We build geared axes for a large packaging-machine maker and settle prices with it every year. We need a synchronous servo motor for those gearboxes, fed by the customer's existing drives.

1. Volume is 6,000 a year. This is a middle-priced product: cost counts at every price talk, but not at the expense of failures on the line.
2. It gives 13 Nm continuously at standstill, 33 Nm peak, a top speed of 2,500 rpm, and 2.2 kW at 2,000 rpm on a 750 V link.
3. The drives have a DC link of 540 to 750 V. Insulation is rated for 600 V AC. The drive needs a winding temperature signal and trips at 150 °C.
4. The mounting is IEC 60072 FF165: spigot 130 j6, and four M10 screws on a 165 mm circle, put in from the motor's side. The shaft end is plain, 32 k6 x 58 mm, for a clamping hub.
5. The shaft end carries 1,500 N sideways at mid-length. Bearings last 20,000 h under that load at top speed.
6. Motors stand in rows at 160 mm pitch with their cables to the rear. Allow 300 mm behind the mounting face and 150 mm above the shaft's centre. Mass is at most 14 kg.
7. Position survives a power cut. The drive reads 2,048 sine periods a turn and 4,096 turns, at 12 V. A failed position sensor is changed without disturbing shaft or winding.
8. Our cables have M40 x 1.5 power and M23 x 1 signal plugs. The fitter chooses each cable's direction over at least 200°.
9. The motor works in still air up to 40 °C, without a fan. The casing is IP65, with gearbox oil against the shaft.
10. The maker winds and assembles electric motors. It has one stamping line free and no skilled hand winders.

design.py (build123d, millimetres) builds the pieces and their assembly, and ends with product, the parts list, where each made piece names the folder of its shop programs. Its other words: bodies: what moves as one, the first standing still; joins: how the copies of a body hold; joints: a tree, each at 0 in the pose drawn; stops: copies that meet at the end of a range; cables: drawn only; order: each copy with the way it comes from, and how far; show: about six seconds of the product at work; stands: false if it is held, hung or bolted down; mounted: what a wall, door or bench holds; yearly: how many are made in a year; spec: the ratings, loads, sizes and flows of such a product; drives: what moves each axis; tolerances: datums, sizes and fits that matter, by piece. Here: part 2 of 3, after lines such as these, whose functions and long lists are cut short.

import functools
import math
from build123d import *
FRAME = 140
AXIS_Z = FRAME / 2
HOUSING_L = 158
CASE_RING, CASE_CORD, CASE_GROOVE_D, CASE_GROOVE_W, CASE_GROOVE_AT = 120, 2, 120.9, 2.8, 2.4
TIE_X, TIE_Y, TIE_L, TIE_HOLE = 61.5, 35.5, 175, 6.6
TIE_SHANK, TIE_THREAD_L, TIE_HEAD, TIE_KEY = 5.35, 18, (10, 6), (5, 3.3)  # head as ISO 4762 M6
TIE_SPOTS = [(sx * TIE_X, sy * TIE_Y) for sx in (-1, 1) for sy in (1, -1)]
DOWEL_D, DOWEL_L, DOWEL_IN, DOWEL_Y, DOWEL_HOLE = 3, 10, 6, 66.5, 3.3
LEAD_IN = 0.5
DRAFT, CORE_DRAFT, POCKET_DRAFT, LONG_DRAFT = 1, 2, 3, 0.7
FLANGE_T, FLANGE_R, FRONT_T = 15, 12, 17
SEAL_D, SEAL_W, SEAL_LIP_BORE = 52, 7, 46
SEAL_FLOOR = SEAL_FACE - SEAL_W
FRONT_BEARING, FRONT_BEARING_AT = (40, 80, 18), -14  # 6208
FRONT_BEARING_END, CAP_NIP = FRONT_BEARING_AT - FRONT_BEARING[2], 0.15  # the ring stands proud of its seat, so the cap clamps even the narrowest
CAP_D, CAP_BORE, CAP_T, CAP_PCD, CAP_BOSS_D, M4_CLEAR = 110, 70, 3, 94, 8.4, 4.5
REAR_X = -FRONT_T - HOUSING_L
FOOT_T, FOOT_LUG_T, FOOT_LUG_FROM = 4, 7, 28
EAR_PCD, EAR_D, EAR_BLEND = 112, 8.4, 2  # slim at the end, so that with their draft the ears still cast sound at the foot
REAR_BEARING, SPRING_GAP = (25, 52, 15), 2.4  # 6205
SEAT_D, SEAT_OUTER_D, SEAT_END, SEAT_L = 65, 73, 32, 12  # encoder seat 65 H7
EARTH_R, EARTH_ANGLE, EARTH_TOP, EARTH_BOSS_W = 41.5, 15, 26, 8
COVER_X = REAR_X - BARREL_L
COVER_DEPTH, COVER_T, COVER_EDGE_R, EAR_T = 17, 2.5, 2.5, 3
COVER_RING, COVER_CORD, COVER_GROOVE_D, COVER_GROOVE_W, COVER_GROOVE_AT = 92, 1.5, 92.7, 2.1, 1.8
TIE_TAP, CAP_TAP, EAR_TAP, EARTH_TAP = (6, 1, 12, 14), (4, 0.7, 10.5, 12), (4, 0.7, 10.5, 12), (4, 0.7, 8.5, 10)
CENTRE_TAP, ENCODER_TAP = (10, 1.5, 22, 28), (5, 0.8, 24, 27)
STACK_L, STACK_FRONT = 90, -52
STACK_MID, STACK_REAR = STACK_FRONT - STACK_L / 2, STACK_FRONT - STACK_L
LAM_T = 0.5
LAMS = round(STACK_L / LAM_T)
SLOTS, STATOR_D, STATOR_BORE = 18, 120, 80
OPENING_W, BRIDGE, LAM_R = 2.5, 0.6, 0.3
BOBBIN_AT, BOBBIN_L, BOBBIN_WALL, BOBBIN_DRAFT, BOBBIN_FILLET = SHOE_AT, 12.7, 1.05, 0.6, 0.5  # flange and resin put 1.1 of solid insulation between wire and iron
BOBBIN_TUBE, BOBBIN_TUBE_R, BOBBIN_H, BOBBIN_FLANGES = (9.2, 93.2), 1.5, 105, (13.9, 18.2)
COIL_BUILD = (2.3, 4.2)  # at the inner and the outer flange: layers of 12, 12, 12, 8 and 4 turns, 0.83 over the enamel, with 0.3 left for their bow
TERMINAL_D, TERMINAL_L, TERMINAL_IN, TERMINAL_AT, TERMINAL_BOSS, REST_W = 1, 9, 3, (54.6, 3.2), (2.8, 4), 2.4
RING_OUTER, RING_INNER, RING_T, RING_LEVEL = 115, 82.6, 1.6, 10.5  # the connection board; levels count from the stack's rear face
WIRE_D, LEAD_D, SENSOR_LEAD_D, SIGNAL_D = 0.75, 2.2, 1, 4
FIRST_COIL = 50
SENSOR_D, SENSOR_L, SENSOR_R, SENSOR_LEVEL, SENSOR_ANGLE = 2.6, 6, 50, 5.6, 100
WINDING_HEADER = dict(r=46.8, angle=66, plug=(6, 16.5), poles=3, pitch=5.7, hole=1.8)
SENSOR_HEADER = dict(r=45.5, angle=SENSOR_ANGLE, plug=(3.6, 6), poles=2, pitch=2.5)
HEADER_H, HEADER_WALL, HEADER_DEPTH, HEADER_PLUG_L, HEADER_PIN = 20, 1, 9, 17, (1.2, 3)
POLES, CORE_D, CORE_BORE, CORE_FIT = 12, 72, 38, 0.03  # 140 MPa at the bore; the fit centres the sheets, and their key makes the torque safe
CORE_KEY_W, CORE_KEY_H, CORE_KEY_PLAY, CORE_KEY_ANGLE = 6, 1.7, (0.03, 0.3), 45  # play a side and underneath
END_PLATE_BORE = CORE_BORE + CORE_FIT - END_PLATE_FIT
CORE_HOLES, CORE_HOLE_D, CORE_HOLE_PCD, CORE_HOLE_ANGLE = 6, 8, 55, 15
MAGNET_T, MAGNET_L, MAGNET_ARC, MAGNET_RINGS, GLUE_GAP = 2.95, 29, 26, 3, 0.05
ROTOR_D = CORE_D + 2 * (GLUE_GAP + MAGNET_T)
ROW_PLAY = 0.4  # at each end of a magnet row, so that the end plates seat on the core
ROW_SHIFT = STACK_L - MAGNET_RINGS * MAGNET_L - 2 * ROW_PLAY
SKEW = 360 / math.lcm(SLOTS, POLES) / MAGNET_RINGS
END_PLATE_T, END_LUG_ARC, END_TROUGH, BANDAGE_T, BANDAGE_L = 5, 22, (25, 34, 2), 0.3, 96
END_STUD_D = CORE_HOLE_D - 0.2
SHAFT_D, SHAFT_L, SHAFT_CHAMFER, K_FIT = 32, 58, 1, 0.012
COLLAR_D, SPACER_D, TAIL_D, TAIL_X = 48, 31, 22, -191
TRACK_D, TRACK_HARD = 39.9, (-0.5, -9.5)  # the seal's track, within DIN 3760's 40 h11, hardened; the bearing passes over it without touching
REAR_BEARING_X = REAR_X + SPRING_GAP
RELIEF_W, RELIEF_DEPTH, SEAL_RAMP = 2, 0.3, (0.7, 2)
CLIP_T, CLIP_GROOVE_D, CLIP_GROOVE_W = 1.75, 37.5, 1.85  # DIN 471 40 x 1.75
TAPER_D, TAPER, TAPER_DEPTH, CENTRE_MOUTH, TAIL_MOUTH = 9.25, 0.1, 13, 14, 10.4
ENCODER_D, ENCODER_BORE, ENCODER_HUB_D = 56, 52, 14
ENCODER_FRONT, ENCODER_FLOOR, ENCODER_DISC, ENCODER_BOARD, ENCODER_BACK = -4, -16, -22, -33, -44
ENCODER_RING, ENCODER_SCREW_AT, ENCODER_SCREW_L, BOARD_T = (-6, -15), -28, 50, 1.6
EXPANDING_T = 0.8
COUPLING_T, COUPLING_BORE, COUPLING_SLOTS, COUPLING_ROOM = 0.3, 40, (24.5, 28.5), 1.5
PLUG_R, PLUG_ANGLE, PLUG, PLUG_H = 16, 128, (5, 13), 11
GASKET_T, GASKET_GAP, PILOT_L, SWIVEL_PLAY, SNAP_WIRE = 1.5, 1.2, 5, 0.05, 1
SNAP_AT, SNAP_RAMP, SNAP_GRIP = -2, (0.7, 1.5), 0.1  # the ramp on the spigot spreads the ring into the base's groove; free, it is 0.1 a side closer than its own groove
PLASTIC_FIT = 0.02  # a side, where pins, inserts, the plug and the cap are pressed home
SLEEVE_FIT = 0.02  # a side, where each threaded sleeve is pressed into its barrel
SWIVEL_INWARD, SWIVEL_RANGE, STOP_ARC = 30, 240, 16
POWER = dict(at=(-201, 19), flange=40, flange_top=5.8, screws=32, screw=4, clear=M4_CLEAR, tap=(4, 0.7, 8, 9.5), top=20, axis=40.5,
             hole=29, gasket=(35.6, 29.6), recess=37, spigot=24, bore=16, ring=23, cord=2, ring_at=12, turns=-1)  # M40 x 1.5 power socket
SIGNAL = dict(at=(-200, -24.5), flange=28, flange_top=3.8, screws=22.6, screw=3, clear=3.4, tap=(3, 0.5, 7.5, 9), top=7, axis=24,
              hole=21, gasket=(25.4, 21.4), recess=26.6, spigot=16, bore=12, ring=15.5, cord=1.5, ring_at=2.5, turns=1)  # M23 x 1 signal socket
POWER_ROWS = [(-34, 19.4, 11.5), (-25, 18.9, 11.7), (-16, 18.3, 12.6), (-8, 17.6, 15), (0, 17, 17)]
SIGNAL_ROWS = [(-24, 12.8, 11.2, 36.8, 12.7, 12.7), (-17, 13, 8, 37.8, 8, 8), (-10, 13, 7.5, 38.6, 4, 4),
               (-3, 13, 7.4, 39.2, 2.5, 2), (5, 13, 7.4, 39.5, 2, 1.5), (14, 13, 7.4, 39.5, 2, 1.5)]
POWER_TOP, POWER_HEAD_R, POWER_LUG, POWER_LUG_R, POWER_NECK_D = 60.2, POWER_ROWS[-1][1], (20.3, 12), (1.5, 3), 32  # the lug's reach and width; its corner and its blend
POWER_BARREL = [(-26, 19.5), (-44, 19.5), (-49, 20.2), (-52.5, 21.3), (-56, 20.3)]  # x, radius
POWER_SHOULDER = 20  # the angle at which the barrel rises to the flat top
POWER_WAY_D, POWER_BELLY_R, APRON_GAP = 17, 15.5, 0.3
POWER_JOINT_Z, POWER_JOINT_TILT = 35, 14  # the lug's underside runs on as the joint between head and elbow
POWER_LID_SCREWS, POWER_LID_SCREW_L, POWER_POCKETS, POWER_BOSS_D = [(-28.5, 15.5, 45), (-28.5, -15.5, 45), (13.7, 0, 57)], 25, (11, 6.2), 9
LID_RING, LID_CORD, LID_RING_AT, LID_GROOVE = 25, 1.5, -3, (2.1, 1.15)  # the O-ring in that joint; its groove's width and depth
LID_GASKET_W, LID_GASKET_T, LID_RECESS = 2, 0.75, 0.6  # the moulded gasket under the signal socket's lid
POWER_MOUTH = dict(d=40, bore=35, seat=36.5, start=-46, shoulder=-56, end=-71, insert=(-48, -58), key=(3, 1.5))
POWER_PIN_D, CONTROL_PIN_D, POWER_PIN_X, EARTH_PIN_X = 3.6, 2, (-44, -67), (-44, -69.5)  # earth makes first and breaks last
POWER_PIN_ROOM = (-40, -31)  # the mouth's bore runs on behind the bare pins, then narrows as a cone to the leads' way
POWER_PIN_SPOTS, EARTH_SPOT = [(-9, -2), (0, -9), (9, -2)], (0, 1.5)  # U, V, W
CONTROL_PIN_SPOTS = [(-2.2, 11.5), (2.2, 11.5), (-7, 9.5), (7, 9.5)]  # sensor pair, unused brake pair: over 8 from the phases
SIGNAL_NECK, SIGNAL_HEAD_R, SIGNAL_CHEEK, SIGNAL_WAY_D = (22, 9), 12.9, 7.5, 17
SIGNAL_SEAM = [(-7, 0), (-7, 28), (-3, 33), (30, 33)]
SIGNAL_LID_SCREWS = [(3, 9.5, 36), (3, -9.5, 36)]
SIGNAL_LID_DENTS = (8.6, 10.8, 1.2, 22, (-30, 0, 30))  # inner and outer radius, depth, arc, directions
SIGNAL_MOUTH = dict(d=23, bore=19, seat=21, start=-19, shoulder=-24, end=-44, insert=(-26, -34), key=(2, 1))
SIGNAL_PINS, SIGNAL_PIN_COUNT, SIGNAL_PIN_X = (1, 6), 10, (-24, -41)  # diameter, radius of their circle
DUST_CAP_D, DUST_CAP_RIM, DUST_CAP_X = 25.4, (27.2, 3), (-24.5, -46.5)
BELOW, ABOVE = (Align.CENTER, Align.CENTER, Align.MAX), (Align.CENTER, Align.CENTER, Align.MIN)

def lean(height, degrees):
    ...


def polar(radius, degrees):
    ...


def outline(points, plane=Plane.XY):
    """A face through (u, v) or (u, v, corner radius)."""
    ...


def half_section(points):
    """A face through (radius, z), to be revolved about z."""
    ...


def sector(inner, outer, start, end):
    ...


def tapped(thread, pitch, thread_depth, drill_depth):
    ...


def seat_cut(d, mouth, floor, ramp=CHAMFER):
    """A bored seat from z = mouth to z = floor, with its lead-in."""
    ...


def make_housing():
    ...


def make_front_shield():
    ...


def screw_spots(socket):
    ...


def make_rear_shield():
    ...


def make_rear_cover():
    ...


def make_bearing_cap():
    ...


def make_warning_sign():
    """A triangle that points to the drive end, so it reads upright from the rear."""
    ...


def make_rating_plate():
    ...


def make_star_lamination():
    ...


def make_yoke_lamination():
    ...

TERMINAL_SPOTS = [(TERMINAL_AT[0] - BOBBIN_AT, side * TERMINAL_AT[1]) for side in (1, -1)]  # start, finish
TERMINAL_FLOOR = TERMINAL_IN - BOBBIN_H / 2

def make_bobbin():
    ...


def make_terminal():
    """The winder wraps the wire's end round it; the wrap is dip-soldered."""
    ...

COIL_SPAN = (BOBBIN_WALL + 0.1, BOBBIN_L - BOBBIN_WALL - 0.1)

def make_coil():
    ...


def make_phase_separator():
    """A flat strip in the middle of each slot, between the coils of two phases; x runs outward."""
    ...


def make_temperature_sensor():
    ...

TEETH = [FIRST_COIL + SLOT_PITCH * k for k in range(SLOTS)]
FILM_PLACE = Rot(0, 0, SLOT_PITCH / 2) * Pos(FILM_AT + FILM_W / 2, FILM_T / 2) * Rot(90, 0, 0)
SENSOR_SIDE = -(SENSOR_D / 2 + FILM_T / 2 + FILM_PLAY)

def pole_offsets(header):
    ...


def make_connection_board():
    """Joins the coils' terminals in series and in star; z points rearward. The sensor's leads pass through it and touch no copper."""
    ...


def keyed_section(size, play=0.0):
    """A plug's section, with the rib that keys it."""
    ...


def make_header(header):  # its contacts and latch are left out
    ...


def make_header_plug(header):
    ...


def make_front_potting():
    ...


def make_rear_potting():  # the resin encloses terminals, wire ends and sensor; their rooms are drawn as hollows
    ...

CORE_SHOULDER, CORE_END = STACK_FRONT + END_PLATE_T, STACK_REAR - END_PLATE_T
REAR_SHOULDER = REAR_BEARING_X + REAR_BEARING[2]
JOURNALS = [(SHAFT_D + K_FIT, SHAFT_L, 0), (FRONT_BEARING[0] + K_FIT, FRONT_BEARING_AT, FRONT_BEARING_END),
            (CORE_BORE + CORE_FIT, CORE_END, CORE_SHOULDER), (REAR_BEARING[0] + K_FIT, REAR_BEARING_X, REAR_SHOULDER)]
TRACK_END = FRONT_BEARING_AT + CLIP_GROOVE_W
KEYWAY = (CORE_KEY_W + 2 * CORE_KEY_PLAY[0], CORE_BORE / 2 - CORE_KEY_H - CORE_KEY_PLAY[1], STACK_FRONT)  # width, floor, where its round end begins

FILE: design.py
def shaft_profile(stock=0.0):
    """(radius, z) from the drive end to the tail, without grooves; stock lies on the ground seats."""
    end, front, core, rear = (d / 2 + stock for d, _, _ in JOURNALS)
    track, collar, spacer, tail, c = TRACK_D / 2 + stock, COLLAR_D / 2, SPACER_D / 2, TAIL_D / 2, LEAD_IN
    return [(end - SHAFT_CHAMFER - stock, SHAFT_L), (end, SHAFT_L - SHAFT_CHAMFER - stock), (end, 0),
            (TRACK_D / 2 - SEAL_RAMP[0], 0), (track, -SEAL_RAMP[1] * (1 + stock / SEAL_RAMP[0])), (track, TRACK_END), (front, FRONT_BEARING_AT), (front, FRONT_BEARING_END),
            (collar - c, FRONT_BEARING_END), (collar, FRONT_BEARING_END - c), (collar, CORE_SHOULDER + c), (collar - c, CORE_SHOULDER),
            (core, CORE_SHOULDER), (core, CORE_END + c + stock), (core - c - stock, CORE_END), (spacer, CORE_END), (spacer, REAR_SHOULDER + c), (spacer - c, REAR_SHOULDER),
            (rear, REAR_SHOULDER), (rear, REAR_BEARING_X + c + stock), (rear - c - stock, REAR_BEARING_X), (tail, REAR_BEARING_X), (tail, TAIL_X + c), (tail - c, TAIL_X)]


# Reliefs at the ground shoulders, and the circlip's groove: root diameter, from, to
SHAFT_GROOVES = [(round(d - 2 * RELIEF_DEPTH, 1), *sorted((shoulder, shoulder + math.copysign(RELIEF_W, free - shoulder)))) for d, free, shoulder in JOURNALS]
SHAFT_GROOVES += [(CLIP_GROOVE_D, FRONT_BEARING_AT, TRACK_END)]


def make_shaft():
    with BuildPart() as shaft:
        revolve(half_section([(0, SHAFT_L), *shaft_profile(), (0, TAIL_X)]), Axis.Z)
        for root, start, end in SHAFT_GROOVES:
            revolve(half_section([(root / 2, start), (root / 2 + 2, start), (root / 2 + 2, end), (root / 2, end)]), Axis.Z, mode=Mode.SUBTRACT)
        with Locations((0, 0, SHAFT_L)):
            add(tapped(*CENTRE_TAP), mode=Mode.SUBTRACT)
            Cone(0, CENTRE_MOUTH / 2, lean(CENTRE_MOUTH / 2, 60), align=BELOW, mode=Mode.SUBTRACT)
        with Locations(Pos(0, 0, TAIL_X) * Rot(180, 0, 0)):
            add(tapped(*ENCODER_TAP), mode=Mode.SUBTRACT)
            Cone((TAPER_D - TAPER * TAPER_DEPTH) / 2, TAPER_D / 2, TAPER_DEPTH, align=BELOW, mode=Mode.SUBTRACT)
            Cone(0, TAIL_MOUTH / 2, lean(TAIL_MOUTH / 2, 60), align=BELOW, mode=Mode.SUBTRACT)
        width, floor, end = KEYWAY
        with BuildSketch(Plane.YZ.offset(floor)):
            SlotCenterPoint((0, (CORE_END + end) / 2), (0, end), width)
        extrude(amount=COLLAR_D / 2 - floor, mode=Mode.SUBTRACT)
    return shaft.part


def core_bore():
    """The bore with the key that stands in it, at +x."""
    with BuildSketch() as sketch:
        Circle(CORE_BORE / 2)
        with Locations((CORE_BORE / 2, 0)):
            Rectangle(2 * CORE_KEY_H, CORE_KEY_W, mode=Mode.SUBTRACT)
        fillet([v for v in sketch.vertices() if v.X > 0 and abs(abs(v.Y) - CORE_KEY_W / 2) < 1e-4], LAM_R)
    return sketch.sketch


CORE_HOLE_SPOTS = [polar(CORE_HOLE_PCD / 2, CORE_HOLE_ANGLE - CORE_KEY_ANGLE + 360 / CORE_HOLES * k) for k in range(CORE_HOLES)]


def make_rotor_lamination():
    with BuildPart() as lamination:
        Cylinder(CORE_D / 2, LAM_T, align=ABOVE)
        extrude(core_bore(), LAM_T, dir=(0, 0, 1), mode=Mode.SUBTRACT)
        with Locations(*CORE_HOLE_SPOTS):
            Hole(CORE_HOLE_D / 2)
    return lamination.part


def make_magnet():
    with BuildPart() as magnet:
        extrude(sector(CORE_D / 2 + GLUE_GAP, ROTOR_D / 2, -MAGNET_ARC / 2, MAGNET_ARC / 2), MAGNET_L, dir=(0, 0, 1))
    return magnet.part


@functools.cache
def end_plate_casting():
    """z = 0 lies on the core. Six lugs fill the ends of every other magnet row, two studs clock it in the core's holes, and the trough takes the balancing putty."""
    inner, outer, depth = END_TROUGH
    with BuildPart() as casting:
        revolve(half_section([(CORE_BORE / 2 - 0.6, 0), (ROTOR_D / 2, 0), (ROTOR_D / 2 - lean(END_PLATE_T, CORE_DRAFT), END_PLATE_T, 0.8), (outer, END_PLATE_T),
                              (outer - 0.5, END_PLATE_T - depth, 0.8), (inner + 0.5, END_PLATE_T - depth, 0.8), (inner, END_PLATE_T),
                              (CORE_BORE / 2 + LEAD_IN, END_PLATE_T), (CORE_BORE / 2 - 0.3, END_PLATE_T - LEAD_IN - 0.3)]), Axis.Z)
        with BuildSketch():
            with PolarLocations(0, POLES // 2):
                add(sector(CORE_D / 2 + 0.2, ROTOR_D / 2, -END_LUG_ARC / 2, END_LUG_ARC / 2))
            with PolarLocations(CORE_HOLE_PCD / 2, 2, CORE_HOLE_ANGLE - SKEW):
                Circle(END_STUD_D / 2)
        extrude(amount=-ROW_SHIFT, taper=3)
    return casting.part


def make_end_plate():
    with BuildPart() as plate:
        add(end_plate_casting())
        revolve(seat_cut(END_PLATE_BORE, 0, END_PLATE_T + 1), Axis.Z, mode=Mode.SUBTRACT)
    return plate.part


def tube(outer, inner, length):
    with BuildPart() as ring:
        Cylinder(outer / 2, length, align=ABOVE)
        Hole(inner / 2)
    return ring.part


def make_bandage():
    return tube(ROTOR_D + 2 * BANDAGE_T, ROTOR_D, BANDAGE_L)


# ================================================================ bearings, seals and fasteners
BALLS = 9


def ball_track(sizes):
    """The radius of the balls' circle, and of a ball."""
    bore, outside, _ = sizes
    return (bore + outside) / 4, 0.15 * (outside - bore)


def make_bearing_ring(sizes, outer):
    bore, outside, width = sizes
    track, ball = ball_track(sizes)
    land, edge = track - 0.6 * ball, 0.6
    with BuildPart() as ring:
        if outer:  # with its two seals
            lip, rim, back = land + 0.1, track + 0.6 * ball, outside / 2
            revolve(half_section([(rim, 0), (back - edge, 0), (back, edge), (back, width - edge), (back - edge, width), (rim, width), (rim, width - 0.4), (lip, width - 0.4),
                                  (lip, width - 1.4), (rim, width - 1.4), (rim, 1.4), (lip, 1.4), (lip, 0.4), (rim, 0.4)]), Axis.Z)
        else:
            revolve(half_section([(bore / 2 + edge, 0), (land, 0), (land, width), (bore / 2 + edge, width), (bore / 2, width - edge), (bore / 2, edge)]), Axis.Z)
        with Locations((0, 0, width / 2)):
            Torus(track, ball + 0.02, mode=Mode.SUBTRACT)
    return ring.part


def make_bearing_balls(sizes):
    track, ball = ball_track(sizes)
    with BuildPart() as balls:
        with Locations((0, 0, sizes[2] / 2)):
            Cylinder(track + 1.5, 1.5)
            Cylinder(track - 1.5, 1.5, mode=Mode.SUBTRACT)
            with PolarLocations(track, BALLS):
                Sphere(ball)
    return balls.part


def make_circlip():
    with BuildPart() as clip:
        with BuildSketch():
            with Locations((0, -0.7)):
                Circle(CLIP_GROOVE_D / 2 + 3.7)
            add(sector(CLIP_GROOVE_D / 2, CLIP_GROOVE_D / 2 + 6, 70, 110))
            Circle(CLIP_GROOVE_D / 2, mode=Mode.SUBTRACT)
            Rectangle(2, CLIP_GROOVE_D, align=(Align.CENTER, Align.MIN), mode=Mode.SUBTRACT)
            with Locations(*[polar(CLIP_GROOVE_D / 2 + 3, angle) for angle in (79, 101)]):
                Circle(1.25, mode=Mode.SUBTRACT)
        extrude(amount=CLIP_T)
    return clip.part


def make_wave_spring(outer=51.6, inner=44, thickness=0.6, waves=4, press=0.2):  # 3.6 high when free, drawn only 0.2 higher than its gap
    """113 N/mm: 90 to 180 N over the 0.4 each way by which tolerances and heat move the floating bearing."""
    rise = SPRING_GAP + press - thickness
    rims = [Edge.make_spline([Vector(*polar(d / 2, a), rise / 2 * (1 - math.cos(math.radians(waves * a)))) for a in range(0, 360, 10)], periodic=True) for d in (inner, outer)]
    with BuildPart() as spring:
        add(Solid.extrude(Face.make_surface_from_curves(*rims), (0, 0, thickness)))
    return spring.part


def make_shaft_seal():  # its steel insert and garter spring are left out
    """z = 0, its closed back, lies on the shield's shoulder. The open side and the lip's steep flank face outward, so oil and water press the lip on.
    The second lip keeps the grease at the first. Both are drawn into their track."""
    outer, shaft, w = SEAL_D / 2 + 0.1, TRACK_D / 2, SEAL_W
    with BuildPart() as seal:
        revolve(half_section([(outer - 0.4, 0), (outer, 0.8), (outer, w), (outer - 1.6, w), (outer - 1.6, 1.6), (shaft + 2.2, 1.6), (shaft + 2.2, w - 0.8), (shaft + 0.7, w - 0.8),
                              (shaft - 0.3, w - 2), (shaft + 0.9, 2.5), (shaft + 0.9, 1.4), (shaft - 0.1, 0.3), (shaft + 0.3, 0)]), Axis.Z)
    return seal.part


def make_o_ring(bore, cord):
    with BuildPart() as ring:
        Torus((bore + cord) / 2, cord / 2)
    return ring.part


def make_cap_screw(d, length):
    head, key = {2.5: (4.5, 2), 3: (5.5, 2.5), 4: (7, 3), 5: (8.5, 4)}[d]
    with BuildPart() as screw:
        revolve(half_section([(0, d), (head / 2 - d / 10, d), (head / 2, 0.9 * d), (head / 2, 0), (d / 2, 0), (d / 2, d / 10 - length), (0.4 * d, -length), (0, -length)]), Axis.Z)
        with BuildSketch(Plane.XY.offset(d)):
            RegularPolygon(key / 2, 6, major_radius=False)
        extrude(amount=-0.55 * d, mode=Mode.SUBTRACT)
    return screw.part


def tie_bolt_profile(thread_d):
    (head, height), shank, thread = TIE_HEAD, TIE_SHANK / 2, thread_d / 2
    neck = [(shank, TIE_THREAD_L - TIE_L), (thread, TIE_THREAD_L - TIE_L)] if thread > shank else []
    return [(0, height), (head / 2 - 0.5, height), (head / 2, height - 0.5), (head / 2, 0), (shank, 0), *neck, (thread, -TIE_L), (0, -TIE_L)]


def make_tie_bolt():
    with BuildPart() as bolt:
        revolve(half_section(tie_bolt_profile(TIE_TAP[0])), Axis.Z)
        with BuildSketch(Plane.XY.offset(TIE_HEAD[1])):
            RegularPolygon(TIE_KEY[0] / 2, 6, major_radius=False)
        extrude(amount=-TIE_KEY[1], mode=Mode.SUBTRACT)
    return bolt.part


def make_cover_screw(d=4, length=12, head=7.6, height=2.2, key=2.5):
    with BuildPart() as screw:
        with BuildSketch(Plane.XZ):
            with BuildLine():
                Polyline((1.55, height), (0, height), (0, -length), (0.4 * d, -length), (d / 2, d / 10 - length), (d / 2, 0), (head / 2, 0), (head / 2, 0.33))
                RadiusArc((head / 2, 0.33), (1.55, height), -4.2)
            make_face()
        revolve(axis=Axis.Z)
        with BuildSketch(Plane.XY.offset(height)):
            RegularPolygon(key / 2, 6, major_radius=False)
        extrude(amount=-1.3, mode=Mode.SUBTRACT)
    return screw.part


def make_dowel():
    with BuildPart() as dowel:
        Cylinder(DOWEL_D / 2, DOWEL_L, align=ABOVE)
        chamfer(dowel.edges().filter_by(GeomType.CIRCLE), 0.3)
    return dowel.part


LUG_T, LUG_BARREL, LUG_END, LOCK_WASHER, LOCK_TEETH = 0.8, 3.6, 12, (8, 4.3, 0.5), 11


def make_earth_lug():  # ring terminal DIN 46234 4-2.5
    with BuildPart() as lug:
        with BuildSketch():
            Circle(4)
            Rectangle(LUG_END - 2, LUG_BARREL - 1, align=(Align.MIN, Align.CENTER))
        extrude(amount=LUG_T)
        Hole(4.3 / 2)
        with BuildSketch(Plane.YZ.offset(LUG_END)):
            with Locations((0, LUG_BARREL / 2 + 0.1)):
                Circle(LUG_BARREL / 2)
        extrude(amount=-5.5)
    return lug.part


def make_earth_washer():  # as pressed flat
    outer, bore, thickness = LOCK_WASHER
    with BuildPart() as washer:
        add(tube(outer, bore, thickness))
        with PolarLocations(outer / 2, LOCK_TEETH):
            Box(2, 0.3, thickness, align=ABOVE, mode=Mode.SUBTRACT)
    return washer.part


# ================================================================ encoder
COUPLING_AT = ENCODER_RING[0] - LEAD_IN


def make_encoder_body():
    """The fixed part. It rides on its own bearings, and only the coupling ties it to the expanding ring."""
    outer, nose, hub, bore = ENCODER_D / 2, COUPLING_BORE / 2, ENCODER_HUB_D / 2 + 0.05, ENCODER_BORE / 2
    with BuildPart() as body:
        revolve(half_section([(hub, ENCODER_FRONT), (nose, ENCODER_FRONT), (nose, COUPLING_AT), (nose + 2, COUPLING_AT), (nose + 2, COUPLING_AT - COUPLING_ROOM),
                              (outer, COUPLING_AT - COUPLING_ROOM), (outer, ENCODER_BOARD), (bore - 2, ENCODER_BOARD), (bore - 2, ENCODER_FLOOR), (hub, ENCODER_FLOOR)]), Axis.Z)
    return body.part


def make_encoder_coupling():
    """A gimbal of spring sheet: stiff in torsion, it follows the shaft's float of 0.5 each way and its run-out."""
    with BuildPart() as spring:
        with BuildSketch():
            Circle(SEAT_D / 2 - 0.2)
            Circle(COUPLING_BORE / 2, mode=Mode.SUBTRACT)
            for row, radius in enumerate(COUPLING_SLOTS):
                with PolarLocations(0, 2, 90 * row):
                    add(sector(radius - 0.5, radius + 0.5, -80, 80), mode=Mode.SUBTRACT)
        extrude(amount=COUPLING_T)
    return spring.part


def make_encoder_ring():
    """Slit, and drawn as spread against the 65 seat."""
    front, back = ENCODER_RING
    with BuildPart() as ring:
        extrude(Plane.XY.offset(back) * sector(SEAT_D / 2 - EXPANDING_T, SEAT_D / 2 + 0.04, 4, 356), front - back - LEAD_IN, dir=(0, 0, 1))
    return ring.part


def make_encoder_shaft():
    """Taper, hollow hub and code disc."""
    hub, hole, tip, end = ENCODER_HUB_D / 2, 2.65, TAPER_DEPTH - 2, ENCODER_BOARD + 0.5
    with BuildPart() as shaft:
        revolve(half_section([(hole, tip), ((TAPER_D - TAPER * tip) / 2, tip), ((TAPER_D + TAPER) / 2, -1), (hub + 2, -1), (hub + 2, ENCODER_FRONT + 0.6), (hub, ENCODER_FRONT + 0.6),
                              (hub, ENCODER_FLOOR - 0.6), (hub + 2, ENCODER_FLOOR - 0.6), (hub + 2, ENCODER_DISC), (22, ENCODER_DISC), (22, ENCODER_DISC - 1), (hub, ENCODER_DISC - 1),
                              (hub, end), (4.6, end), (4.6, ENCODER_SCREW_AT), (hole, ENCODER_SCREW_AT)]), Axis.Z)
    return shaft.part


def make_encoder_board():
    """z = 0 lies on the body; chips and the keyed socket stand toward the rear."""
    with BuildPart() as board:
        add(tube(ENCODER_BORE, 11, BOARD_T))
        with BuildSketch(Plane.XY.offset(BOARD_T)):
            for angle, radius, size in ((70, 16, (6, 10)), (130, 15, (9, 9)), (190, 16, (8, 14)), (245, 17, (4, 5)), (290, 16, (7, 10))):
                with PolarLocations(radius, 1, angle):
                    Rectangle(*size)
        extrude(amount=2)
        extrude(Pos(PLUG_R, 0, BOARD_T) * keyed_section(PLUG, 1), 5, dir=(0, 0, 1))
        extrude(Pos(PLUG_R, 0, BOARD_T) * keyed_section(PLUG), 5, dir=(0, 0, 1), mode=Mode.SUBTRACT)
    return board.part


def make_encoder_lid():
    depth = ENCODER_BOARD - ENCODER_BACK - 3
    with BuildPart() as lid:
        revolve(half_section([(ENCODER_BORE / 2, 0), (ENCODER_D / 2, 0), (ENCODER_D / 2, depth, 1), (5.5, depth), (5.5, depth - 1), (ENCODER_BORE / 2, depth - 1)]), Axis.Z)
        extrude(Pos(PLUG_R, 0, 0) * keyed_section(PLUG, 0.5), depth, dir=(0, 0, 1), mode=Mode.SUBTRACT)
    return lid.part


def make_encoder_plug():
    with BuildPart() as plug:
        extrude(keyed_section(PLUG, PLASTIC_FIT), PLUG_H + 1, dir=(0, 0, 1))
    return plug.part


# ================================================================ swivelling sockets
def make_gasket(socket):
    """Lies in a recess of the base, which seats on the pad and so squeezes it by a fifth."""
    return tube(*socket["gasket"], GASKET_T)


def stop_arc(socket):
    """The directions that the elbow's stop lug sweeps; at rest it lies at +x."""
    ends = sorted((-socket["turns"] * SWIVEL_INWARD, socket["turns"] * (SWIVEL_RANGE - SWIVEL_INWARD)))
    return ends[0], ends[1]


def make_socket_base(socket):
    spigot, cord, top = socket["spigot"] / 2, socket["cord"], socket["top"]
    low, high = stop_arc(socket)
    with BuildPart() as base:
        with BuildSketch():
            RectangleRounded(socket["flange"], socket["flange"], 3)
        extrude(amount=socket["flange_top"] if socket is POWER else top)
        if socket is POWER:
            Cylinder(socket["flange"] / 2 - 0.2, top, align=ABOVE)
            fillet(base.edges().group_by(Axis.Z)[-1], 2)
        Cylinder(socket["recess"] / 2, GASKET_GAP, align=ABOVE, mode=Mode.SUBTRACT)
        with Locations((0, 0, -PILOT_L)):
            Cylinder(socket["hole"] / 2 - 0.3, PILOT_L + GASKET_GAP, align=ABOVE)
        Hole(spigot + SWIVEL_PLAY)
        with Locations(*[(x, y, socket["flange_top"]) for x, y in screw_spots(socket)]):
            Cylinder(socket["screw"] + 0.7 * (socket is SIGNAL), top, align=ABOVE, mode=Mode.SUBTRACT)
            Hole(socket["clear"] / 2)
        # grooves for the O-ring and the snap ring, and the arc in which the stop lug runs
        with Locations((0, 0, socket["ring_at"])):
            Cylinder(spigot + 0.8 * cord, 1.4 * cord, mode=Mode.SUBTRACT)
        with Locations((0, 0, SNAP_AT)):
            Cylinder(spigot + SNAP_WIRE + SWIVEL_PLAY, SNAP_WIRE, mode=Mode.SUBTRACT)
        extrude(Plane.XY.offset(top) * sector(spigot - 1, spigot + 2.2, low - STOP_ARC / 2, high + STOP_ARC / 2), 2, dir=(0, 0, -1), mode=Mode.SUBTRACT)
    return base.part


def make_snap_ring(socket):
    with BuildPart() as ring:
        with BuildSketch(Plane.XZ):
            with Locations((socket["spigot"] / 2 - SNAP_GRIP, 0)):
                Circle(SNAP_WIRE / 2)
        revolve(axis=Axis.Z, revolution_arc=335)
    return ring.part


def elbow_section(x, half, bottom, top, upper, lower):
    return outline([(-half, bottom, lower), (half, bottom, lower), (half, top, upper), (-half, top, upper)], Plane.YZ.offset(x))


def along_barrel(socket, points):
    """A half section through (x, radius), to be revolved about the socket's barrel."""
    return outline([(x, socket["axis"] + r) for x, r in points], Plane.XZ)


def barrel_axis(socket):
    return Axis((0, 0, socket["axis"]), (1, 0, 0))


def swivel_stem(socket, neck_d, neck_top):
    """Neck, spigot and stop lug of an elbow."""
    spigot, top, root = socket["spigot"] / 2, socket["top"] + SWIVEL_PLAY, (socket["spigot"] - SNAP_WIRE) / 2
    near, far = SNAP_AT - SNAP_WIRE / 2 - SWIVEL_PLAY, SNAP_AT + SNAP_WIRE / 2 + SWIVEL_PLAY
    with BuildPart() as stem:
        revolve(half_section([(0, -PILOT_L), (spigot - SNAP_RAMP[0], -PILOT_L), (spigot, SNAP_RAMP[1] - PILOT_L), (spigot, near), (root, near), (root, far),
                              (spigot, far), (spigot, top), (neck_d / 2, top), (neck_d / 2, neck_top), (0, neck_top)]), Axis.Z)
        extrude(Plane.XY.offset(top) * sector(spigot - 1, spigot + 2, -STOP_ARC / 2, STOP_ARC / 2), 1.8, dir=(0, 0, -1))
    return stem.part


def elbow_room(socket, mouth, way_d):
    """The bores that the leads run in."""
    with BuildPart() as room:
        revolve(along_barrel(socket, [(mouth["end"], 0), (mouth["end"], mouth["seat"] / 2), (mouth["start"], mouth["seat"] / 2), (mouth["start"], mouth["bore"] / 2 - 1),
                                      (mouth["start"] + 8, way_d / 2), (socket["bore"] / 2 - 3, way_d / 2), (socket["bore"] / 2 - 3, 0)]), barrel_axis(socket))
        with Locations((0, 0, -PILOT_L)):
            Cylinder(socket["bore"] / 2, PILOT_L + socket["axis"] + way_d / 2 + 2.5, align=ABOVE)
    return room.part


POWER_JOINT = Pos(0, 0, POWER_JOINT_Z) * Rot(0, -POWER_JOINT_TILT, 0)
POWER_SPLIT, LID_SCREW_ROOM = POWER_ROWS[0][0], POWER_LID_SCREW_L + 1


def joint_height(x):
    return POWER_JOINT_Z + lean(x, POWER_JOINT_TILT)


def under_joint():
    """The elbow's side of the joint with the power head."""
    with BuildPart() as side:
        extrude(outline([(POWER_SPLIT, -FRAME), (FRAME, -FRAME), (FRAME, joint_height(FRAME)), (POWER_SPLIT, joint_height(POWER_SPLIT))], Plane.XZ), FRAME / 2, both=True)
    return side.part


def power_section(x, radius, flat):
    """A flat top with sharp edges, from which straight flanks run onto the round underside."""
    top = POWER_TOP - POWER["axis"]
    y, z = polar(radius, math.degrees(math.atan2(top, flat) - math.acos(radius / math.hypot(flat, top))))
    with BuildSketch() as sketch:
        with BuildLine():
            Polyline((y, z), (flat, top), (-flat, top), (-y, z))
            ThreePointArc((-y, z), (0, -radius), (y, z))
        make_face()
    return Plane.YZ.offset(x) * Pos(0, POWER["axis"]) * sketch.sketch


def make_power_lid():
    """The head: flared barrel, flat-topped drum and front lug in one piece, held on the elbow by three sunk screws. In front, the drum runs down over the neck as an apron."""
    (reach, width), (corner, blend), (side_pocket, front_pocket) = POWER_LUG, POWER_LUG_R, POWER_POCKETS
    flare, (*rear_screws, front_screw) = [(x, POWER["axis"] + r) for x, r in POWER_BARREL], POWER_LID_SCREWS
    with BuildPart() as lid:
        loft([power_section(*row) for row in POWER_ROWS])
        with Locations((POWER_SPLIT, 0, POWER["axis"])):
            Box(FRAME, FRAME, FRAME, align=(Align.MAX, Align.CENTER, Align.CENTER))
        with BuildSketch(Plane.XZ):
            with BuildLine():
                shoulder = (reach, flare[0][1] + lean(reach - flare[0][0], POWER_SHOULDER))
                Polyline(flare[3], flare[4], (flare[4][0], POWER["axis"]), (reach, POWER["axis"]), shoulder, flare[0], flare[1])
                ThreePointArc(*flare[1:4])
            make_face()
        revolve(axis=barrel_axis(POWER), mode=Mode.INTERSECT)
        with BuildSketch(Plane.XY.offset(POWER_TOP)) as plan:
            Circle(POWER_HEAD_R)
            RectangleRounded(2 * reach, width, corner)
            fillet([v for v in plan.vertices() if abs(abs(v.Y) - width / 2) < 1e-4 and 0 < v.X < POWER_HEAD_R], blend)
            split(bisect_by=Plane.YZ)
        extrude(amount=POWER_JOINT_Z - POWER_TOP - 1)
        with Locations(*rear_screws):
            Cylinder(POWER_BOSS_D / 2, POWER_LID_SCREW_L, align=BELOW)
            Cylinder(side_pocket / 2, POWER["axis"], align=ABOVE, mode=Mode.SUBTRACT)
        with BuildSketch(Plane.XY.offset(front_screw[2])):
            SlotCenterPoint((reach, 0), front_screw[:2], front_pocket)
        extrude(amount=POWER["axis"], mode=Mode.SUBTRACT)
        with Locations(*POWER_LID_SCREWS):
            Cylinder(3.4 / 2, LID_SCREW_ROOM, align=BELOW, mode=Mode.SUBTRACT)
        add(under_joint(), mode=Mode.SUBTRACT)
        extrude(Plane.XY.offset(POWER["axis"]) * sector(POWER_NECK_D / 2 + SWIVEL_PLAY, POWER_HEAD_R, -90, 90), POWER["axis"] - POWER["top"] - APRON_GAP, dir=(0, 0, -1))
        add(elbow_room(POWER, POWER_MOUTH, POWER_WAY_D), mode=Mode.SUBTRACT)
        # the room in which the live pins stand clear of the metal and the leads fan out
        start, bore, (wide, narrow) = POWER_MOUTH["start"], POWER_MOUTH["bore"] / 2, POWER_PIN_ROOM
        revolve(along_barrel(POWER, [(start, 0), (start, bore), (wide, bore), (narrow, POWER_WAY_D / 2), (narrow, 0)]), barrel_axis(POWER), mode=Mode.SUBTRACT)
    return lid.part


def make_power_elbow():
    """The swivelling neck, with the barrel's belly and the ears for the head's rear screws."""
    (x, y, seat), (width, depth) = POWER_LID_SCREWS[0], LID_GROOVE
    with BuildPart() as elbow:
        add(swivel_stem(POWER, POWER_NECK_D, joint_height(POWER_NECK_D)))
        revolve(along_barrel(POWER, [(POWER_SPLIT, 0), POWER_ROWS[0][:2], (0, POWER_BELLY_R), (0, 0)]), barrel_axis(POWER))
        with BuildSketch(Plane.XY.offset(seat - LID_SCREW_ROOM)):
            SlotCenterPoint((x, 0), (x, y), POWER_BOSS_D)
        extrude(amount=LID_SCREW_ROOM)
        add(under_joint(), mode=Mode.INTERSECT)
        with Locations(*POWER_LID_SCREWS):
            Cylinder(3 / 2, LID_SCREW_ROOM, align=BELOW, mode=Mode.SUBTRACT)
        with Locations(POWER_JOINT * Pos(LID_RING_AT, 0, -depth)):
            add(tube(LID_RING + 2 * width, LID_RING, 2 * depth), mode=Mode.SUBTRACT)
        add(elbow_room(POWER, POWER_MOUTH, POWER_WAY_D), mode=Mode.SUBTRACT)
    return elbow.part


@functools.cache
def signal_shell():
    with BuildPart() as shell:
        loft([elbow_section(*row) for row in SIGNAL_ROWS])
        with BuildSketch():
            Circle(SIGNAL_HEAD_R)
            add(outline([(SIGNAL_CHEEK, -13.5, 3), (SIGNAL_CHEEK, 13.5, 3), (-40, 13.5), (-40, -13.5)]))
        extrude(amount=FRAME, mode=Mode.INTERSECT)
        with Locations(*SIGNAL_LID_SCREWS):
            Cylinder(2.7, SIGNAL["axis"], align=ABOVE, mode=Mode.SUBTRACT)
            Cylinder(1.25, 9, align=BELOW, mode=Mode.SUBTRACT)
        inner, outer, depth, arc, directions = SIGNAL_LID_DENTS
        for direction in directions:
            extrude(Plane.XY.offset(SIGNAL_ROWS[-1][3] - depth) * sector(inner, outer, direction - arc / 2, direction + arc / 2), 2 * depth, dir=(0, 0, 1), mode=Mode.SUBTRACT)
        add(swivel_stem(SIGNAL, *SIGNAL_NECK))
        add(elbow_room(SIGNAL, SIGNAL_MOUTH, SIGNAL_WAY_D), mode=Mode.SUBTRACT)
    return shell.part


def lid_side(sunk=0.0):
    """What lies behind and above the signal socket's seam, or a face sunk so far into the elbow; the neck stays whole with the elbow."""
    seam = [(x + sunk, z - sunk) for x, z in SIGNAL_SEAM]
    with BuildPart() as side:
        extrude(outline([*seam, (seam[-1][0], FRAME), (-FRAME, FRAME), (-FRAME, seam[0][1])], Plane.XZ), FRAME / 2, both=True)
        Cylinder(SIGNAL_NECK[0] / 2, SIGNAL_NECK[1], align=ABOVE, mode=Mode.SUBTRACT)
    return side.part

def make_signal_lid_gasket():
    """Follows the seam round the leads' way, in a recess of the elbow; the lid squeezes it by a fifth."""
    way, bore = SIGNAL_WAY_D / 2 + LID_GASKET_W, SIGNAL["bore"] / 2
    with BuildPart() as gasket:
        revolve(along_barrel(SIGNAL, [(SIGNAL_MOUTH["start"], 0), (SIGNAL_MOUTH["start"], way), (bore / 2, way), (bore / 2, 0)]), barrel_axis(SIGNAL))
        with Locations((0, 0, SIGNAL["axis"] + bore / 2)):
            Cylinder(bore + LID_GASKET_W, way, align=ABOVE)
        add(lid_side(LID_RECESS), mode=Mode.INTERSECT)
        add(lid_side(LID_RECESS - LID_GASKET_T), mode=Mode.SUBTRACT)
        add(elbow_room(SIGNAL, SIGNAL_MOUTH, SIGNAL_WAY_D), mode=Mode.SUBTRACT)
    return gasket.part


def make_signal_elbow():
    with BuildPart() as elbow:
        add(signal_shell())
        add(make_signal_lid_gasket(), mode=Mode.SUBTRACT)
        add(lid_side(), mode=Mode.SUBTRACT)
    return elbow.part


def make_signal_lid():
    with BuildPart() as lid:
        add(signal_shell())
        add(lid_side(), mode=Mode.INTERSECT)
        with Locations(*SIGNAL_LID_SCREWS):
            Cylinder(2.9 / 2, 6, align=BELOW, mode=Mode.SUBTRACT)
    return lid.part


def mouth_key(socket, mouth, play=0.0):
    """The section of the rib that clocks the insert and lets the cable plug in one way only."""
    (width, height), bore = mouth["key"], mouth["bore"] / 2
    with BuildSketch() as sketch:
        with Locations((0, socket["axis"] + bore - height - play)):
            Rectangle(width + 2 * play, height + play + 0.3, align=(Align.CENTER, Align.MIN))
    return sketch.sketch


def make_mouth(socket, mouth):
    """The threaded sleeve that takes the cable plug's coupling nut."""
    outer, bore, seat = mouth["d"] / 2, mouth["bore"] / 2, mouth["seat"] / 2 + SLEEVE_FIT
    with BuildPart() as sleeve:
        revolve(along_barrel(socket, [(mouth["start"], bore), (mouth["start"], seat), (mouth["shoulder"], seat), (mouth["shoulder"], outer), (mouth["end"] + 1, outer),
                                      (mouth["end"], outer - 1), (mouth["end"], bore)]), barrel_axis(socket))
        extrude(Plane.YZ.offset(mouth["start"]) * mouth_key(socket, mouth), mouth["start"] - mouth["end"] - LEAD_IN, dir=(-1, 0, 0))
    return sleeve.part


SIGNAL_PIN_SPOTS = [polar(SIGNAL_PINS[1], 360 / SIGNAL_PIN_COUNT * k) for k in range(SIGNAL_PIN_COUNT)]


def make_insert(socket, mouth, contacts):
    back, front = mouth["insert"]
    with BuildPart() as insert:
        with BuildSketch(Plane.YZ.offset(back)):
            with Locations((0, socket["axis"])):
                Circle(mouth["bore"] / 2 + PLASTIC_FIT)
                for d, spots in contacts:
                    with Locations(*spots):
                        Circle(d / 2 - PLASTIC_FIT, mode=Mode.SUBTRACT)
            add(mouth_key(socket, mouth, SWIVEL_PLAY), mode=Mode.SUBTRACT)
        extrude(amount=front - back)
    return insert.part


def make_pin(d, span):
    with BuildPart() as pin:
        Cylinder(d / 2, span[0] - span[1], align=ABOVE)
        fillet(pin.edges().sort_by(Axis.Z)[-1], 0.4 * d)
    return pin.part


def make_dust_cap():
    (start, end), outer, rim, bore = DUST_CAP_X, DUST_CAP_D / 2, DUST_CAP_RIM[0] / 2, SIGNAL_MOUTH["d"] / 2 - PLASTIC_FIT
    with BuildPart() as cap:
        revolve(along_barrel(SIGNAL, [(start, bore), (start, outer), (end + DUST_CAP_RIM[1], outer), (end + DUST_CAP_RIM[1] - 0.6, rim), (end + 0.6, rim), (end, rim - 0.6),
                                      (end, 0), (SIGNAL_MOUTH["end"], 0), (SIGNAL_MOUTH["end"], bore)]), barrel_axis(SIGNAL))
    return cap.part


# ================================================================ places
def axial(x, turn=0, radius=0):
    """On the shaft's axis at x, z toward the drive end; turned about it and moved out by radius."""
    return Location(Plane.YZ) * Pos(0, AXIS_Z, x) * Rot(0, 0, turn) * Pos(radius, 0, 0)


REARWARD = Rot(180, 0, 0)


def seated(socket, x=0, y=0, z=0):
    return Pos(socket["at"][0] + x, socket["at"][1] + y, FRAME + z)


def pin_place(socket, x, spot):
    return seated(socket, x, spot[0], socket["axis"] + spot[1]) * Rot(0, -90, 0)


def magnet_places(parity):
    return [axial(STACK_REAR + ROW_PLAY + parity * ROW_SHIFT + ring * MAGNET_L, 360 / POLES * row + SKEW * (ring - 1))
            for row in range(parity, POLES, 2) for ring in range(MAGNET_RINGS)]


def header_place(header, height=0):
    return axial(STACK_REAR - RING_LEVEL - RING_T - height, header["angle"], header["r"]) * REARWARD


LEVELS = [STACK_REAR + LAM_T * k for k in range(LAMS)]
LUG_PLACE = axial(REAR_X - EARTH_TOP, EARTH_ANGLE, EARTH_R) * Rot(0, 0, 100) * REARWARD
BOARD_PLACE = axial(TAIL_X + ENCODER_BOARD, PLUG_ANGLE) * REARWARD

if __name__ == "__main__":
    star, yoke, disc = make_star_lamination(), make_yoke_lamination(), make_rotor_lamination()
    bobbin, coil, separator, magnet, end_plate = make_bobbin(), make_coil(), make_phase_separator(), make_magnet(), make_end_plate()
    terminal = make_terminal()
    case_ring, dowel, tie_bolt, cover_screw = make_o_ring(CASE_RING, CASE_CORD), make_dowel(), make_tie_bolt(), make_cover_screw()
    m4_screw, m3_screw, lid_screw, small_screw = make_cap_screw(4, 12), make_cap_screw(3, 10), make_cap_screw(3, POWER_LID_SCREW_L), make_cap_screw(2.5, 8)
    power_pin, control_pin, signal_pin = make_pin(POWER_PIN_D, POWER_PIN_X), make_pin(CONTROL_PIN_D, POWER_PIN_X), make_pin(SIGNAL_PINS[0], SIGNAL_PIN_X)
    assembly = Compound(children=[
        axial(REAR_X) * make_housing(),  # Housing-1
        axial(0) * make_front_shield(),  # Front shield-1
        axial(REAR_X) * make_rear_shield(),  # Rear shield-1
        axial(COVER_X) * make_rear_cover(),  # Rear cover-1
        Pos(REAR_X + HOUSING_L / 2, FRAME / 2, AXIS_Z) * Rot(-90, 0, 0) * make_rating_plate(),  # Rating plate-1
        Pos(REAR_X + HOUSING_L / 2, 0, FRAME) * make_warning_sign(),  # Warning sign-1
        *[axial(REAR_X - FOOT_LUG_T) * Pos(x, y) * REARWARD * tie_bolt for x, y in TIE_SPOTS],  # Tie bolt
        *[axial(COVER_X - EAR_T, angle, EAR_PCD / 2) * REARWARD * cover_screw for angle in (45, 135, 225, 315)],  # Cover screw
        axial(DOWEL_IN - FRONT_T - DOWEL_L, 90, DOWEL_Y) * dowel,  # Dowel-1
        axial(REAR_X - DOWEL_IN, 90, DOWEL_Y) * dowel,  # Dowel-2
        axial(-FRONT_T - CASE_GROOVE_AT - CASE_GROOVE_W / 2) * case_ring,  # Shield O-ring-1
        axial(REAR_X + CASE_GROOVE_AT + CASE_GROOVE_W / 2) * case_ring,  # Shield O-ring-2
        axial(COVER_X + COVER_GROOVE_AT + COVER_GROOVE_W / 2) * make_o_ring(COVER_RING, COVER_CORD),  # Cover O-ring-1
        *[axial(x, FIRST_COIL) * star for x in LEVELS],  # Star lamination
        *[axial(x, FIRST_COIL) * yoke for x in LEVELS],  # Yoke lamination
        *[axial(STACK_MID, angle, BOBBIN_AT) * bobbin for angle in TEETH],  # Bobbin
        *[axial(STACK_MID, angle, BOBBIN_AT) * coil for angle in TEETH],  # Coil
        *[axial(STACK_MID, angle, BOBBIN_AT) * Pos(x, y, TERMINAL_FLOOR) * terminal for angle in TEETH for x, y in TERMINAL_SPOTS],  # Terminal
        *[axial(STACK_MID, angle) * FILM_PLACE * separator for angle in TEETH],  # Phase separator
        axial(STACK_REAR - SENSOR_LEVEL, SENSOR_ANGLE, SENSOR_R) * Pos(0, SENSOR_SIDE) * Rot(0, 90, 0) * make_temperature_sensor(),  # Temperature sensor-1
        axial(STACK_REAR - RING_LEVEL) * REARWARD * make_connection_board(),  # Connection board-1
        header_place(WINDING_HEADER) * make_header(WINDING_HEADER),  # Winding header-1
        header_place(SENSOR_HEADER) * make_header(SENSOR_HEADER),  # Sensor header-1
        header_place(WINDING_HEADER, HEADER_H - HEADER_DEPTH) * make_header_plug(WINDING_HEADER),  # Winding plug-1
        header_place(SENSOR_HEADER, HEADER_H - HEADER_DEPTH) * make_header_plug(SENSOR_HEADER),  # Sensor plug-1
        axial(STACK_FRONT) * make_front_potting(),  # Front potting-1
        axial(STACK_REAR) * make_rear_potting(),  # Rear potting-1
        axial(0, CORE_KEY_ANGLE) * make_shaft(),  # Shaft-1
        *[axial(x, CORE_KEY_ANGLE) * disc for x in LEVELS],  # Rotor lamination
        *[place * magnet for place in magnet_places(0)],  # North magnet
        *[place * magnet for place in magnet_places(1)],  # South magnet
        axial(STACK_FRONT, SKEW) * end_plate,  # End plate-1
        axial(STACK_REAR, 360 / POLES - SKEW) * REARWARD * end_plate,  # End plate-2
        axial(STACK_MID - BANDAGE_L / 2) * make_bandage(),  # Bandage-1
        axial(FRONT_BEARING_END) * make_bearing_ring(FRONT_BEARING, False),  # Front bearing inner ring-1
        axial(FRONT_BEARING_END) * make_bearing_ring(FRONT_BEARING, True),  # Front bearing outer ring-1
        axial(FRONT_BEARING_END) * make_bearing_balls(FRONT_BEARING),  # Front bearing balls-1
        axial(REAR_BEARING_X) * make_bearing_ring(REAR_BEARING, False),  # Rear bearing inner ring-1
        axial(REAR_BEARING_X) * make_bearing_ring(REAR_BEARING, True),  # Rear bearing outer ring-1
        axial(REAR_BEARING_X) * make_bearing_balls(REAR_BEARING),  # Rear bearing balls-1
        axial(FRONT_BEARING_AT) * make_circlip(),  # Circlip-1
        axial(FRONT_BEARING_END - CAP_T) * make_bearing_cap(),  # Bearing cap-1
        *[axial(FRONT_BEARING_END - CAP_T, angle, CAP_PCD / 2) * REARWARD * m4_screw for angle in (0, 90, 180, 270)],  # Cap screw
        axial(REAR_X) * make_wave_spring(),  # Wave spring-1
        axial(SEAL_FLOOR) * make_shaft_seal(),  # Shaft seal-1
        axial(TAIL_X) * make_encoder_body(),  # Encoder body-1
        axial(TAIL_X + COUPLING_AT) * make_encoder_coupling(),  # Encoder coupling-1
        axial(TAIL_X, 270) * make_encoder_ring(),  # Encoder expanding ring-1
        axial(TAIL_X) * make_encoder_shaft(),  # Encoder shaft-1
        BOARD_PLACE * make_encoder_board(),  # Encoder board-1
        BOARD_PLACE * make_encoder_lid(),  # Encoder lid-1
        BOARD_PLACE * Pos(PLUG_R, 0, BOARD_T) * make_encoder_plug(),  # Encoder plug-1
        axial(TAIL_X + ENCODER_SCREW_AT) * REARWARD * make_cap_screw(5, ENCODER_SCREW_L),  # Encoder screw-1
        LUG_PLACE * make_earth_lug(),  # Earth lug-1
        LUG_PLACE * Pos(0, 0, LUG_T) * make_earth_washer(),  # Earth washer-1
        LUG_PLACE * Pos(0, 0, LUG_T + LOCK_WASHER[2]) * make_cap_screw(4, 8),  # Earth screw-1
        seated(POWER) * make_gasket(POWER),  # Power gasket-1
        seated(POWER) * make_socket_base(POWER),  # Power base-1
        *[seated(POWER, x, y, POWER["flange_top"]) * m4_screw for x, y in screw_spots(POWER)],  # Power base screw
        seated(POWER, z=POWER["ring_at"]) * make_o_ring(POWER["ring"], POWER["cord"]),  # Power swivel O-ring-1
        seated(POWER, z=SNAP_AT) * make_snap_ring(POWER),  # Power snap ring-1
        seated(POWER) * make_power_elbow(),  # Power elbow-1
        seated(POWER) * POWER_JOINT * Pos(LID_RING_AT, 0, -LID_GROOVE[1] / 2) * make_o_ring(LID_RING, LID_CORD),  # Power lid O-ring-1
        seated(POWER) * make_power_lid(),  # Power lid-1
        *[seated(POWER, *spot) * lid_screw for spot in POWER_LID_SCREWS],  # Power lid screw
        seated(POWER) * make_mouth(POWER, POWER_MOUTH),  # Power mouth-1
        seated(POWER) * make_insert(POWER, POWER_MOUTH, [(POWER_PIN_D, [*POWER_PIN_SPOTS, EARTH_SPOT]), (CONTROL_PIN_D, CONTROL_PIN_SPOTS)]),  # Power insert-1
        *[pin_place(POWER, POWER_PIN_X[0], spot) * power_pin for spot in POWER_PIN_SPOTS],  # Power pin
        pin_place(POWER, EARTH_PIN_X[0], EARTH_SPOT) * make_pin(POWER_PIN_D, EARTH_PIN_X),  # Earth pin-1
        *[pin_place(POWER, POWER_PIN_X[0], spot) * control_pin for spot in CONTROL_PIN_SPOTS],  # Control pin
        seated(SIGNAL) * make_gasket(SIGNAL),  # Signal gasket-1
        seated(SIGNAL) * make_socket_base(SIGNAL),  # Signal base-1
        *[seated(SIGNAL, x, y, SIGNAL["flange_top"]) * m3_screw for x, y in screw_spots(SIGNAL)],  # Signal base screw
        seated(SIGNAL, z=SIGNAL["ring_at"]) * make_o_ring(SIGNAL["ring"], SIGNAL["cord"]),  # Signal swivel O-ring-1
        seated(SIGNAL, z=SNAP_AT) * make_snap_ring(SIGNAL),  # Signal snap ring-1
        seated(SIGNAL) * make_signal_elbow(),  # Signal elbow-1
        seated(SIGNAL) * make_signal_lid_gasket(),  # Signal lid gasket-1
        seated(SIGNAL) * make_signal_lid(),  # Signal lid-1
        *[seated(SIGNAL, *spot) * small_screw for spot in SIGNAL_LID_SCREWS],  # Signal lid screw
        seated(SIGNAL) * make_mouth(SIGNAL, SIGNAL_MOUTH),  # Signal mouth-1
        seated(SIGNAL) * make_insert(SIGNAL, SIGNAL_MOUTH, [(SIGNAL_PINS[0], SIGNAL_PIN_SPOTS)]),  # Signal insert-1
        *[pin_place(SIGNAL, SIGNAL_PIN_X[0], spot) * signal_pin for spot in SIGNAL_PIN_SPOTS],  # Signal pin
        seated(SIGNAL) * make_dust_cap(),  # Dust cap-1
    ])


# ================================================================ wiring
# Supply: the inverter's three phases (DC link 540 to 750 V; 4.1 A at standstill, 16.4 A peak) come in at the power socket.
#   U, V, W: power pins -> 1.5 mm2 leads -> keyed winding plug -> connection board -> six coils in series each -> star point.
#   48 turns of 0.75 wire give 3.5 Nm/A, 212 V per 1,000 rpm and 4.8 ohm between lines. This is the slow winding: 13 Nm holds to 1,600 rpm on a 540 V link
#   and to 2,250 rpm on 750 V; above that the drive weakens the field and the torque falls. 2,500 rpm is the top speed.
#   Earth: the leading pin -> 1.5 mm2 lead -> lug on a bare boss of the rear shield.
#   Winding sensor (2 mA from the drive's temperature input): two control pins -> double-insulated leads -> keyed sensor plug -> sleeved sensor.
#   The other two control pins are for a brake, which this type lacks.
# Supply: the drive's encoder port (12 V, 0.15 A) comes in at the signal socket.
#   Encoder (supply, sine, cosine, clock, data): ten signal pins -> one screened lead -> keyed plug on the encoder's board.
# Fuses, current limit and stop circuit are the drive's: it cuts the three phases, also when the winding passes 150 C.
# Earth reaches housing, front shield and cover over their bare joint faces and screws.
FORWARD, BACK, UP = [1, 0, 0], [-1, 0, 0], [0, 0, 1]


def about(x, radius, angle):
    y, z = polar(radius, angle)
    return [x, y, AXIS_Z + z]


def around(angle):
    return [0, *polar(1, angle + 90)]


def coil_tail(tooth, side):
    """A wire's end, from the coil's head over the outer flange to its terminal."""
    place, (x, y), head = axial(STACK_MID, TEETH[tooth], BOBBIN_AT), TERMINAL_SPOTS[side < 0], BOBBIN_TUBE[1] / 2 + COIL_BUILD[1]
    start, end = (list((place * Pos(*p)).position) for p in ((COIL_SPAN[1] - 1.5, y, 0.3 - head), (x - TERMINAL_D / 2, y, -BOBBIN_H / 2 - 1.2)))
    return {"d": WIRE_D, "finish": "copper", "through": [["frame", start, BACK], ["frame", end, around(TEETH[tooth] - 90)]]}


def sensor_tail(side):
    """From the sensor's inner end, through the board, into the back of its header."""
    start = axial(STACK_REAR - SENSOR_LEVEL, SENSOR_ANGLE, SENSOR_R - SENSOR_L / 2) * Pos(0, SENSOR_SIDE + side * 0.55)
    return {"d": SENSOR_LEAD_D, "finish": "white plastic",
            "through": [["frame", list(start.position), around(SENSOR_ANGLE + 90)], ["frame", list((header_place(SENSOR_HEADER) * Pos(0, -side * 0.55)).position), BACK]]}


def rise(socket, body, spot, pin_x, bend, share=0.5):
    """From under the pad, up through the swivel and round the elbow to a pin."""
    x, y, top = socket["at"][0] + share * spot[1], socket["at"][1] + share * spot[0], FRAME + socket["axis"] + share * spot[1]
    return [["frame", [x, y, FRAME - 8], UP], [body, [x, y, top - bend], UP], [body, [x - bend, y, top], BACK],
            [body, [socket["at"][0] + pin_x, socket["at"][1] + spot[0], FRAME + socket["axis"] + spot[1]], BACK]]


def power_rise(spot, pin_x):
    """The leads stay bundled to the end of the power head's way, and fan out in the room behind the pins."""
    *way, pin = rise(POWER, "power elbow", spot, pin_x, 9)
    body, (_, y, z), _ = way[-1]
    return [*way, [body, [POWER["at"][0] + POWER_PIN_ROOM[1], y, z], BACK], pin]


def stator_lead(d, finish, header, offset, spot):  # each has 40 mm of slack under the pad, to plug it with the socket lifted; drawn taut
    """From a plug on the connection board, through the rear shield's window, to the power socket."""
    start = header_place(header, HEADER_H - HEADER_DEPTH + HEADER_PLUG_L) * Pos(0, -offset)
    return {"d": d, "finish": finish, "through": [["frame", list(start.position), BACK], *power_rise(spot, POWER_PIN_X[0])]}


def along_lug(x):
    return list((LUG_PLACE * Pos(x, 0, LUG_BARREL / 2)).position)


PHASE_FINISHES = ("black plastic", "blue plastic", "brown plastic")
PLUG_X, SIGNAL_RUN_R = TAIL_X + ENCODER_BOARD - BOARD_T - PLUG_H + 1.5, 41
CABLES = [
    *[stator_lead(LEAD_D, finish, WINDING_HEADER, offset, spot) for finish, offset, spot in zip(PHASE_FINISHES, pole_offsets(WINDING_HEADER)[::-1], POWER_PIN_SPOTS)],
    *[coil_tail(tooth, side) for tooth in range(SLOTS) for side in (1, -1)],
    *[sensor_tail(side) for side in (1, -1)],
    *[stator_lead(SENSOR_LEAD_D, "white plastic", SENSOR_HEADER, offset, spot) for offset, spot in zip(pole_offsets(SENSOR_HEADER)[::-1], CONTROL_PIN_SPOTS)],
    {"d": LEAD_D, "finish": "#9bbf30 plastic", "through": [["frame", along_lug(LUG_END), around(EARTH_ANGLE + 10)], ["frame", about(REAR_X - EARTH_TOP - 3, 43, 52), around(30)],
                                                           *power_rise(EARTH_SPOT, EARTH_PIN_X[0])]},
    {"d": SIGNAL_D, "finish": "grey plastic", "through": [["frame", about(PLUG_X, PLUG_R + PLUG[0] / 2, PLUG_ANGLE), around(PLUG_ANGLE - 90)],
                                                          ["frame", about(PLUG_X, SIGNAL_RUN_R - 12.5, PLUG_ANGLE), around(PLUG_ANGLE - 90)],
                                                          ["frame", about(PLUG_X + 12.5, SIGNAL_RUN_R, PLUG_ANGLE), FORWARD],
                                                          ["frame", about(SIGNAL["at"][0] - 13, SIGNAL_RUN_R, PLUG_ANGLE), FORWARD],
                                                          ["frame", [*SIGNAL["at"], about(0, SIGNAL_RUN_R, PLUG_ANGLE)[2] + 13], UP],
                                                          *rise(SIGNAL, "signal elbow", (0, 0), SIGNAL_MOUTH["insert"][0], 13)]},
]


# ================================================================ product
def copies(name, count):
    return [f"{name}-{k + 1}" for k in range(count)]


def put(names, way=None, travel=None, **more):
    step = {"put": [names] if isinstance(names, str) else names, **more}
    return {**step, "from": list(way), "travel": travel} if way else step


def stack(name):
    first, *rest = copies(name, LAMS)
    return [put(first), *[put(lamination, FORWARD, 3) for lamination in rest]]


def bonded(name):
    return [[a, b, "glue"] for a, b in zip(copies(name, LAMS), copies(name, LAMS)[1:])]


def bearing(end):
    return [f"{end} bearing {part}-1" for part in ("inner ring", "outer ring", "balls")]


def outward(angle):
    return around(angle - 90)


def made(folder, material, finish):
    return {"folder": folder, "material": material, "finish": finish}


def unit(name, finish, material, grams, **more):
    return {"bought": name, "finish": finish, "material": material, "grams": grams, **more}


def held(size, d, start, end, **more):
    """The tolerance of the round face that runs from z = start to z = end."""
    return {"at": [0, d / 2, (start + end) / 2], "size": size, **more}


def lid_threads(screws, d, pitch, top, bottom):
    return [{"male": False, "d": d, "pitch": pitch, "from": [x, y, z - top], "to": [x, y, z - bottom]} for (x, y, z), top in zip(screws, top)]


BLACK, LAMINATION_STEEL = "#1b1a1e paint", "electrical steel M400-50A"
BEARING = "deep groove ball bearing {}-2RS C3, {} x {} x {}, FKM seals, grease for 160 C"
FRONT_BEARING_NAME, REAR_BEARING_NAME = BEARING.format(6208, *FRONT_BEARING), BEARING.format(6205, *REAR_BEARING)
ENCODER = "optical multiturn absolute encoder, 2048 periods, 4096 turns, 12 V, taper shaft 9.25, stator coupling with expanding ring 65"
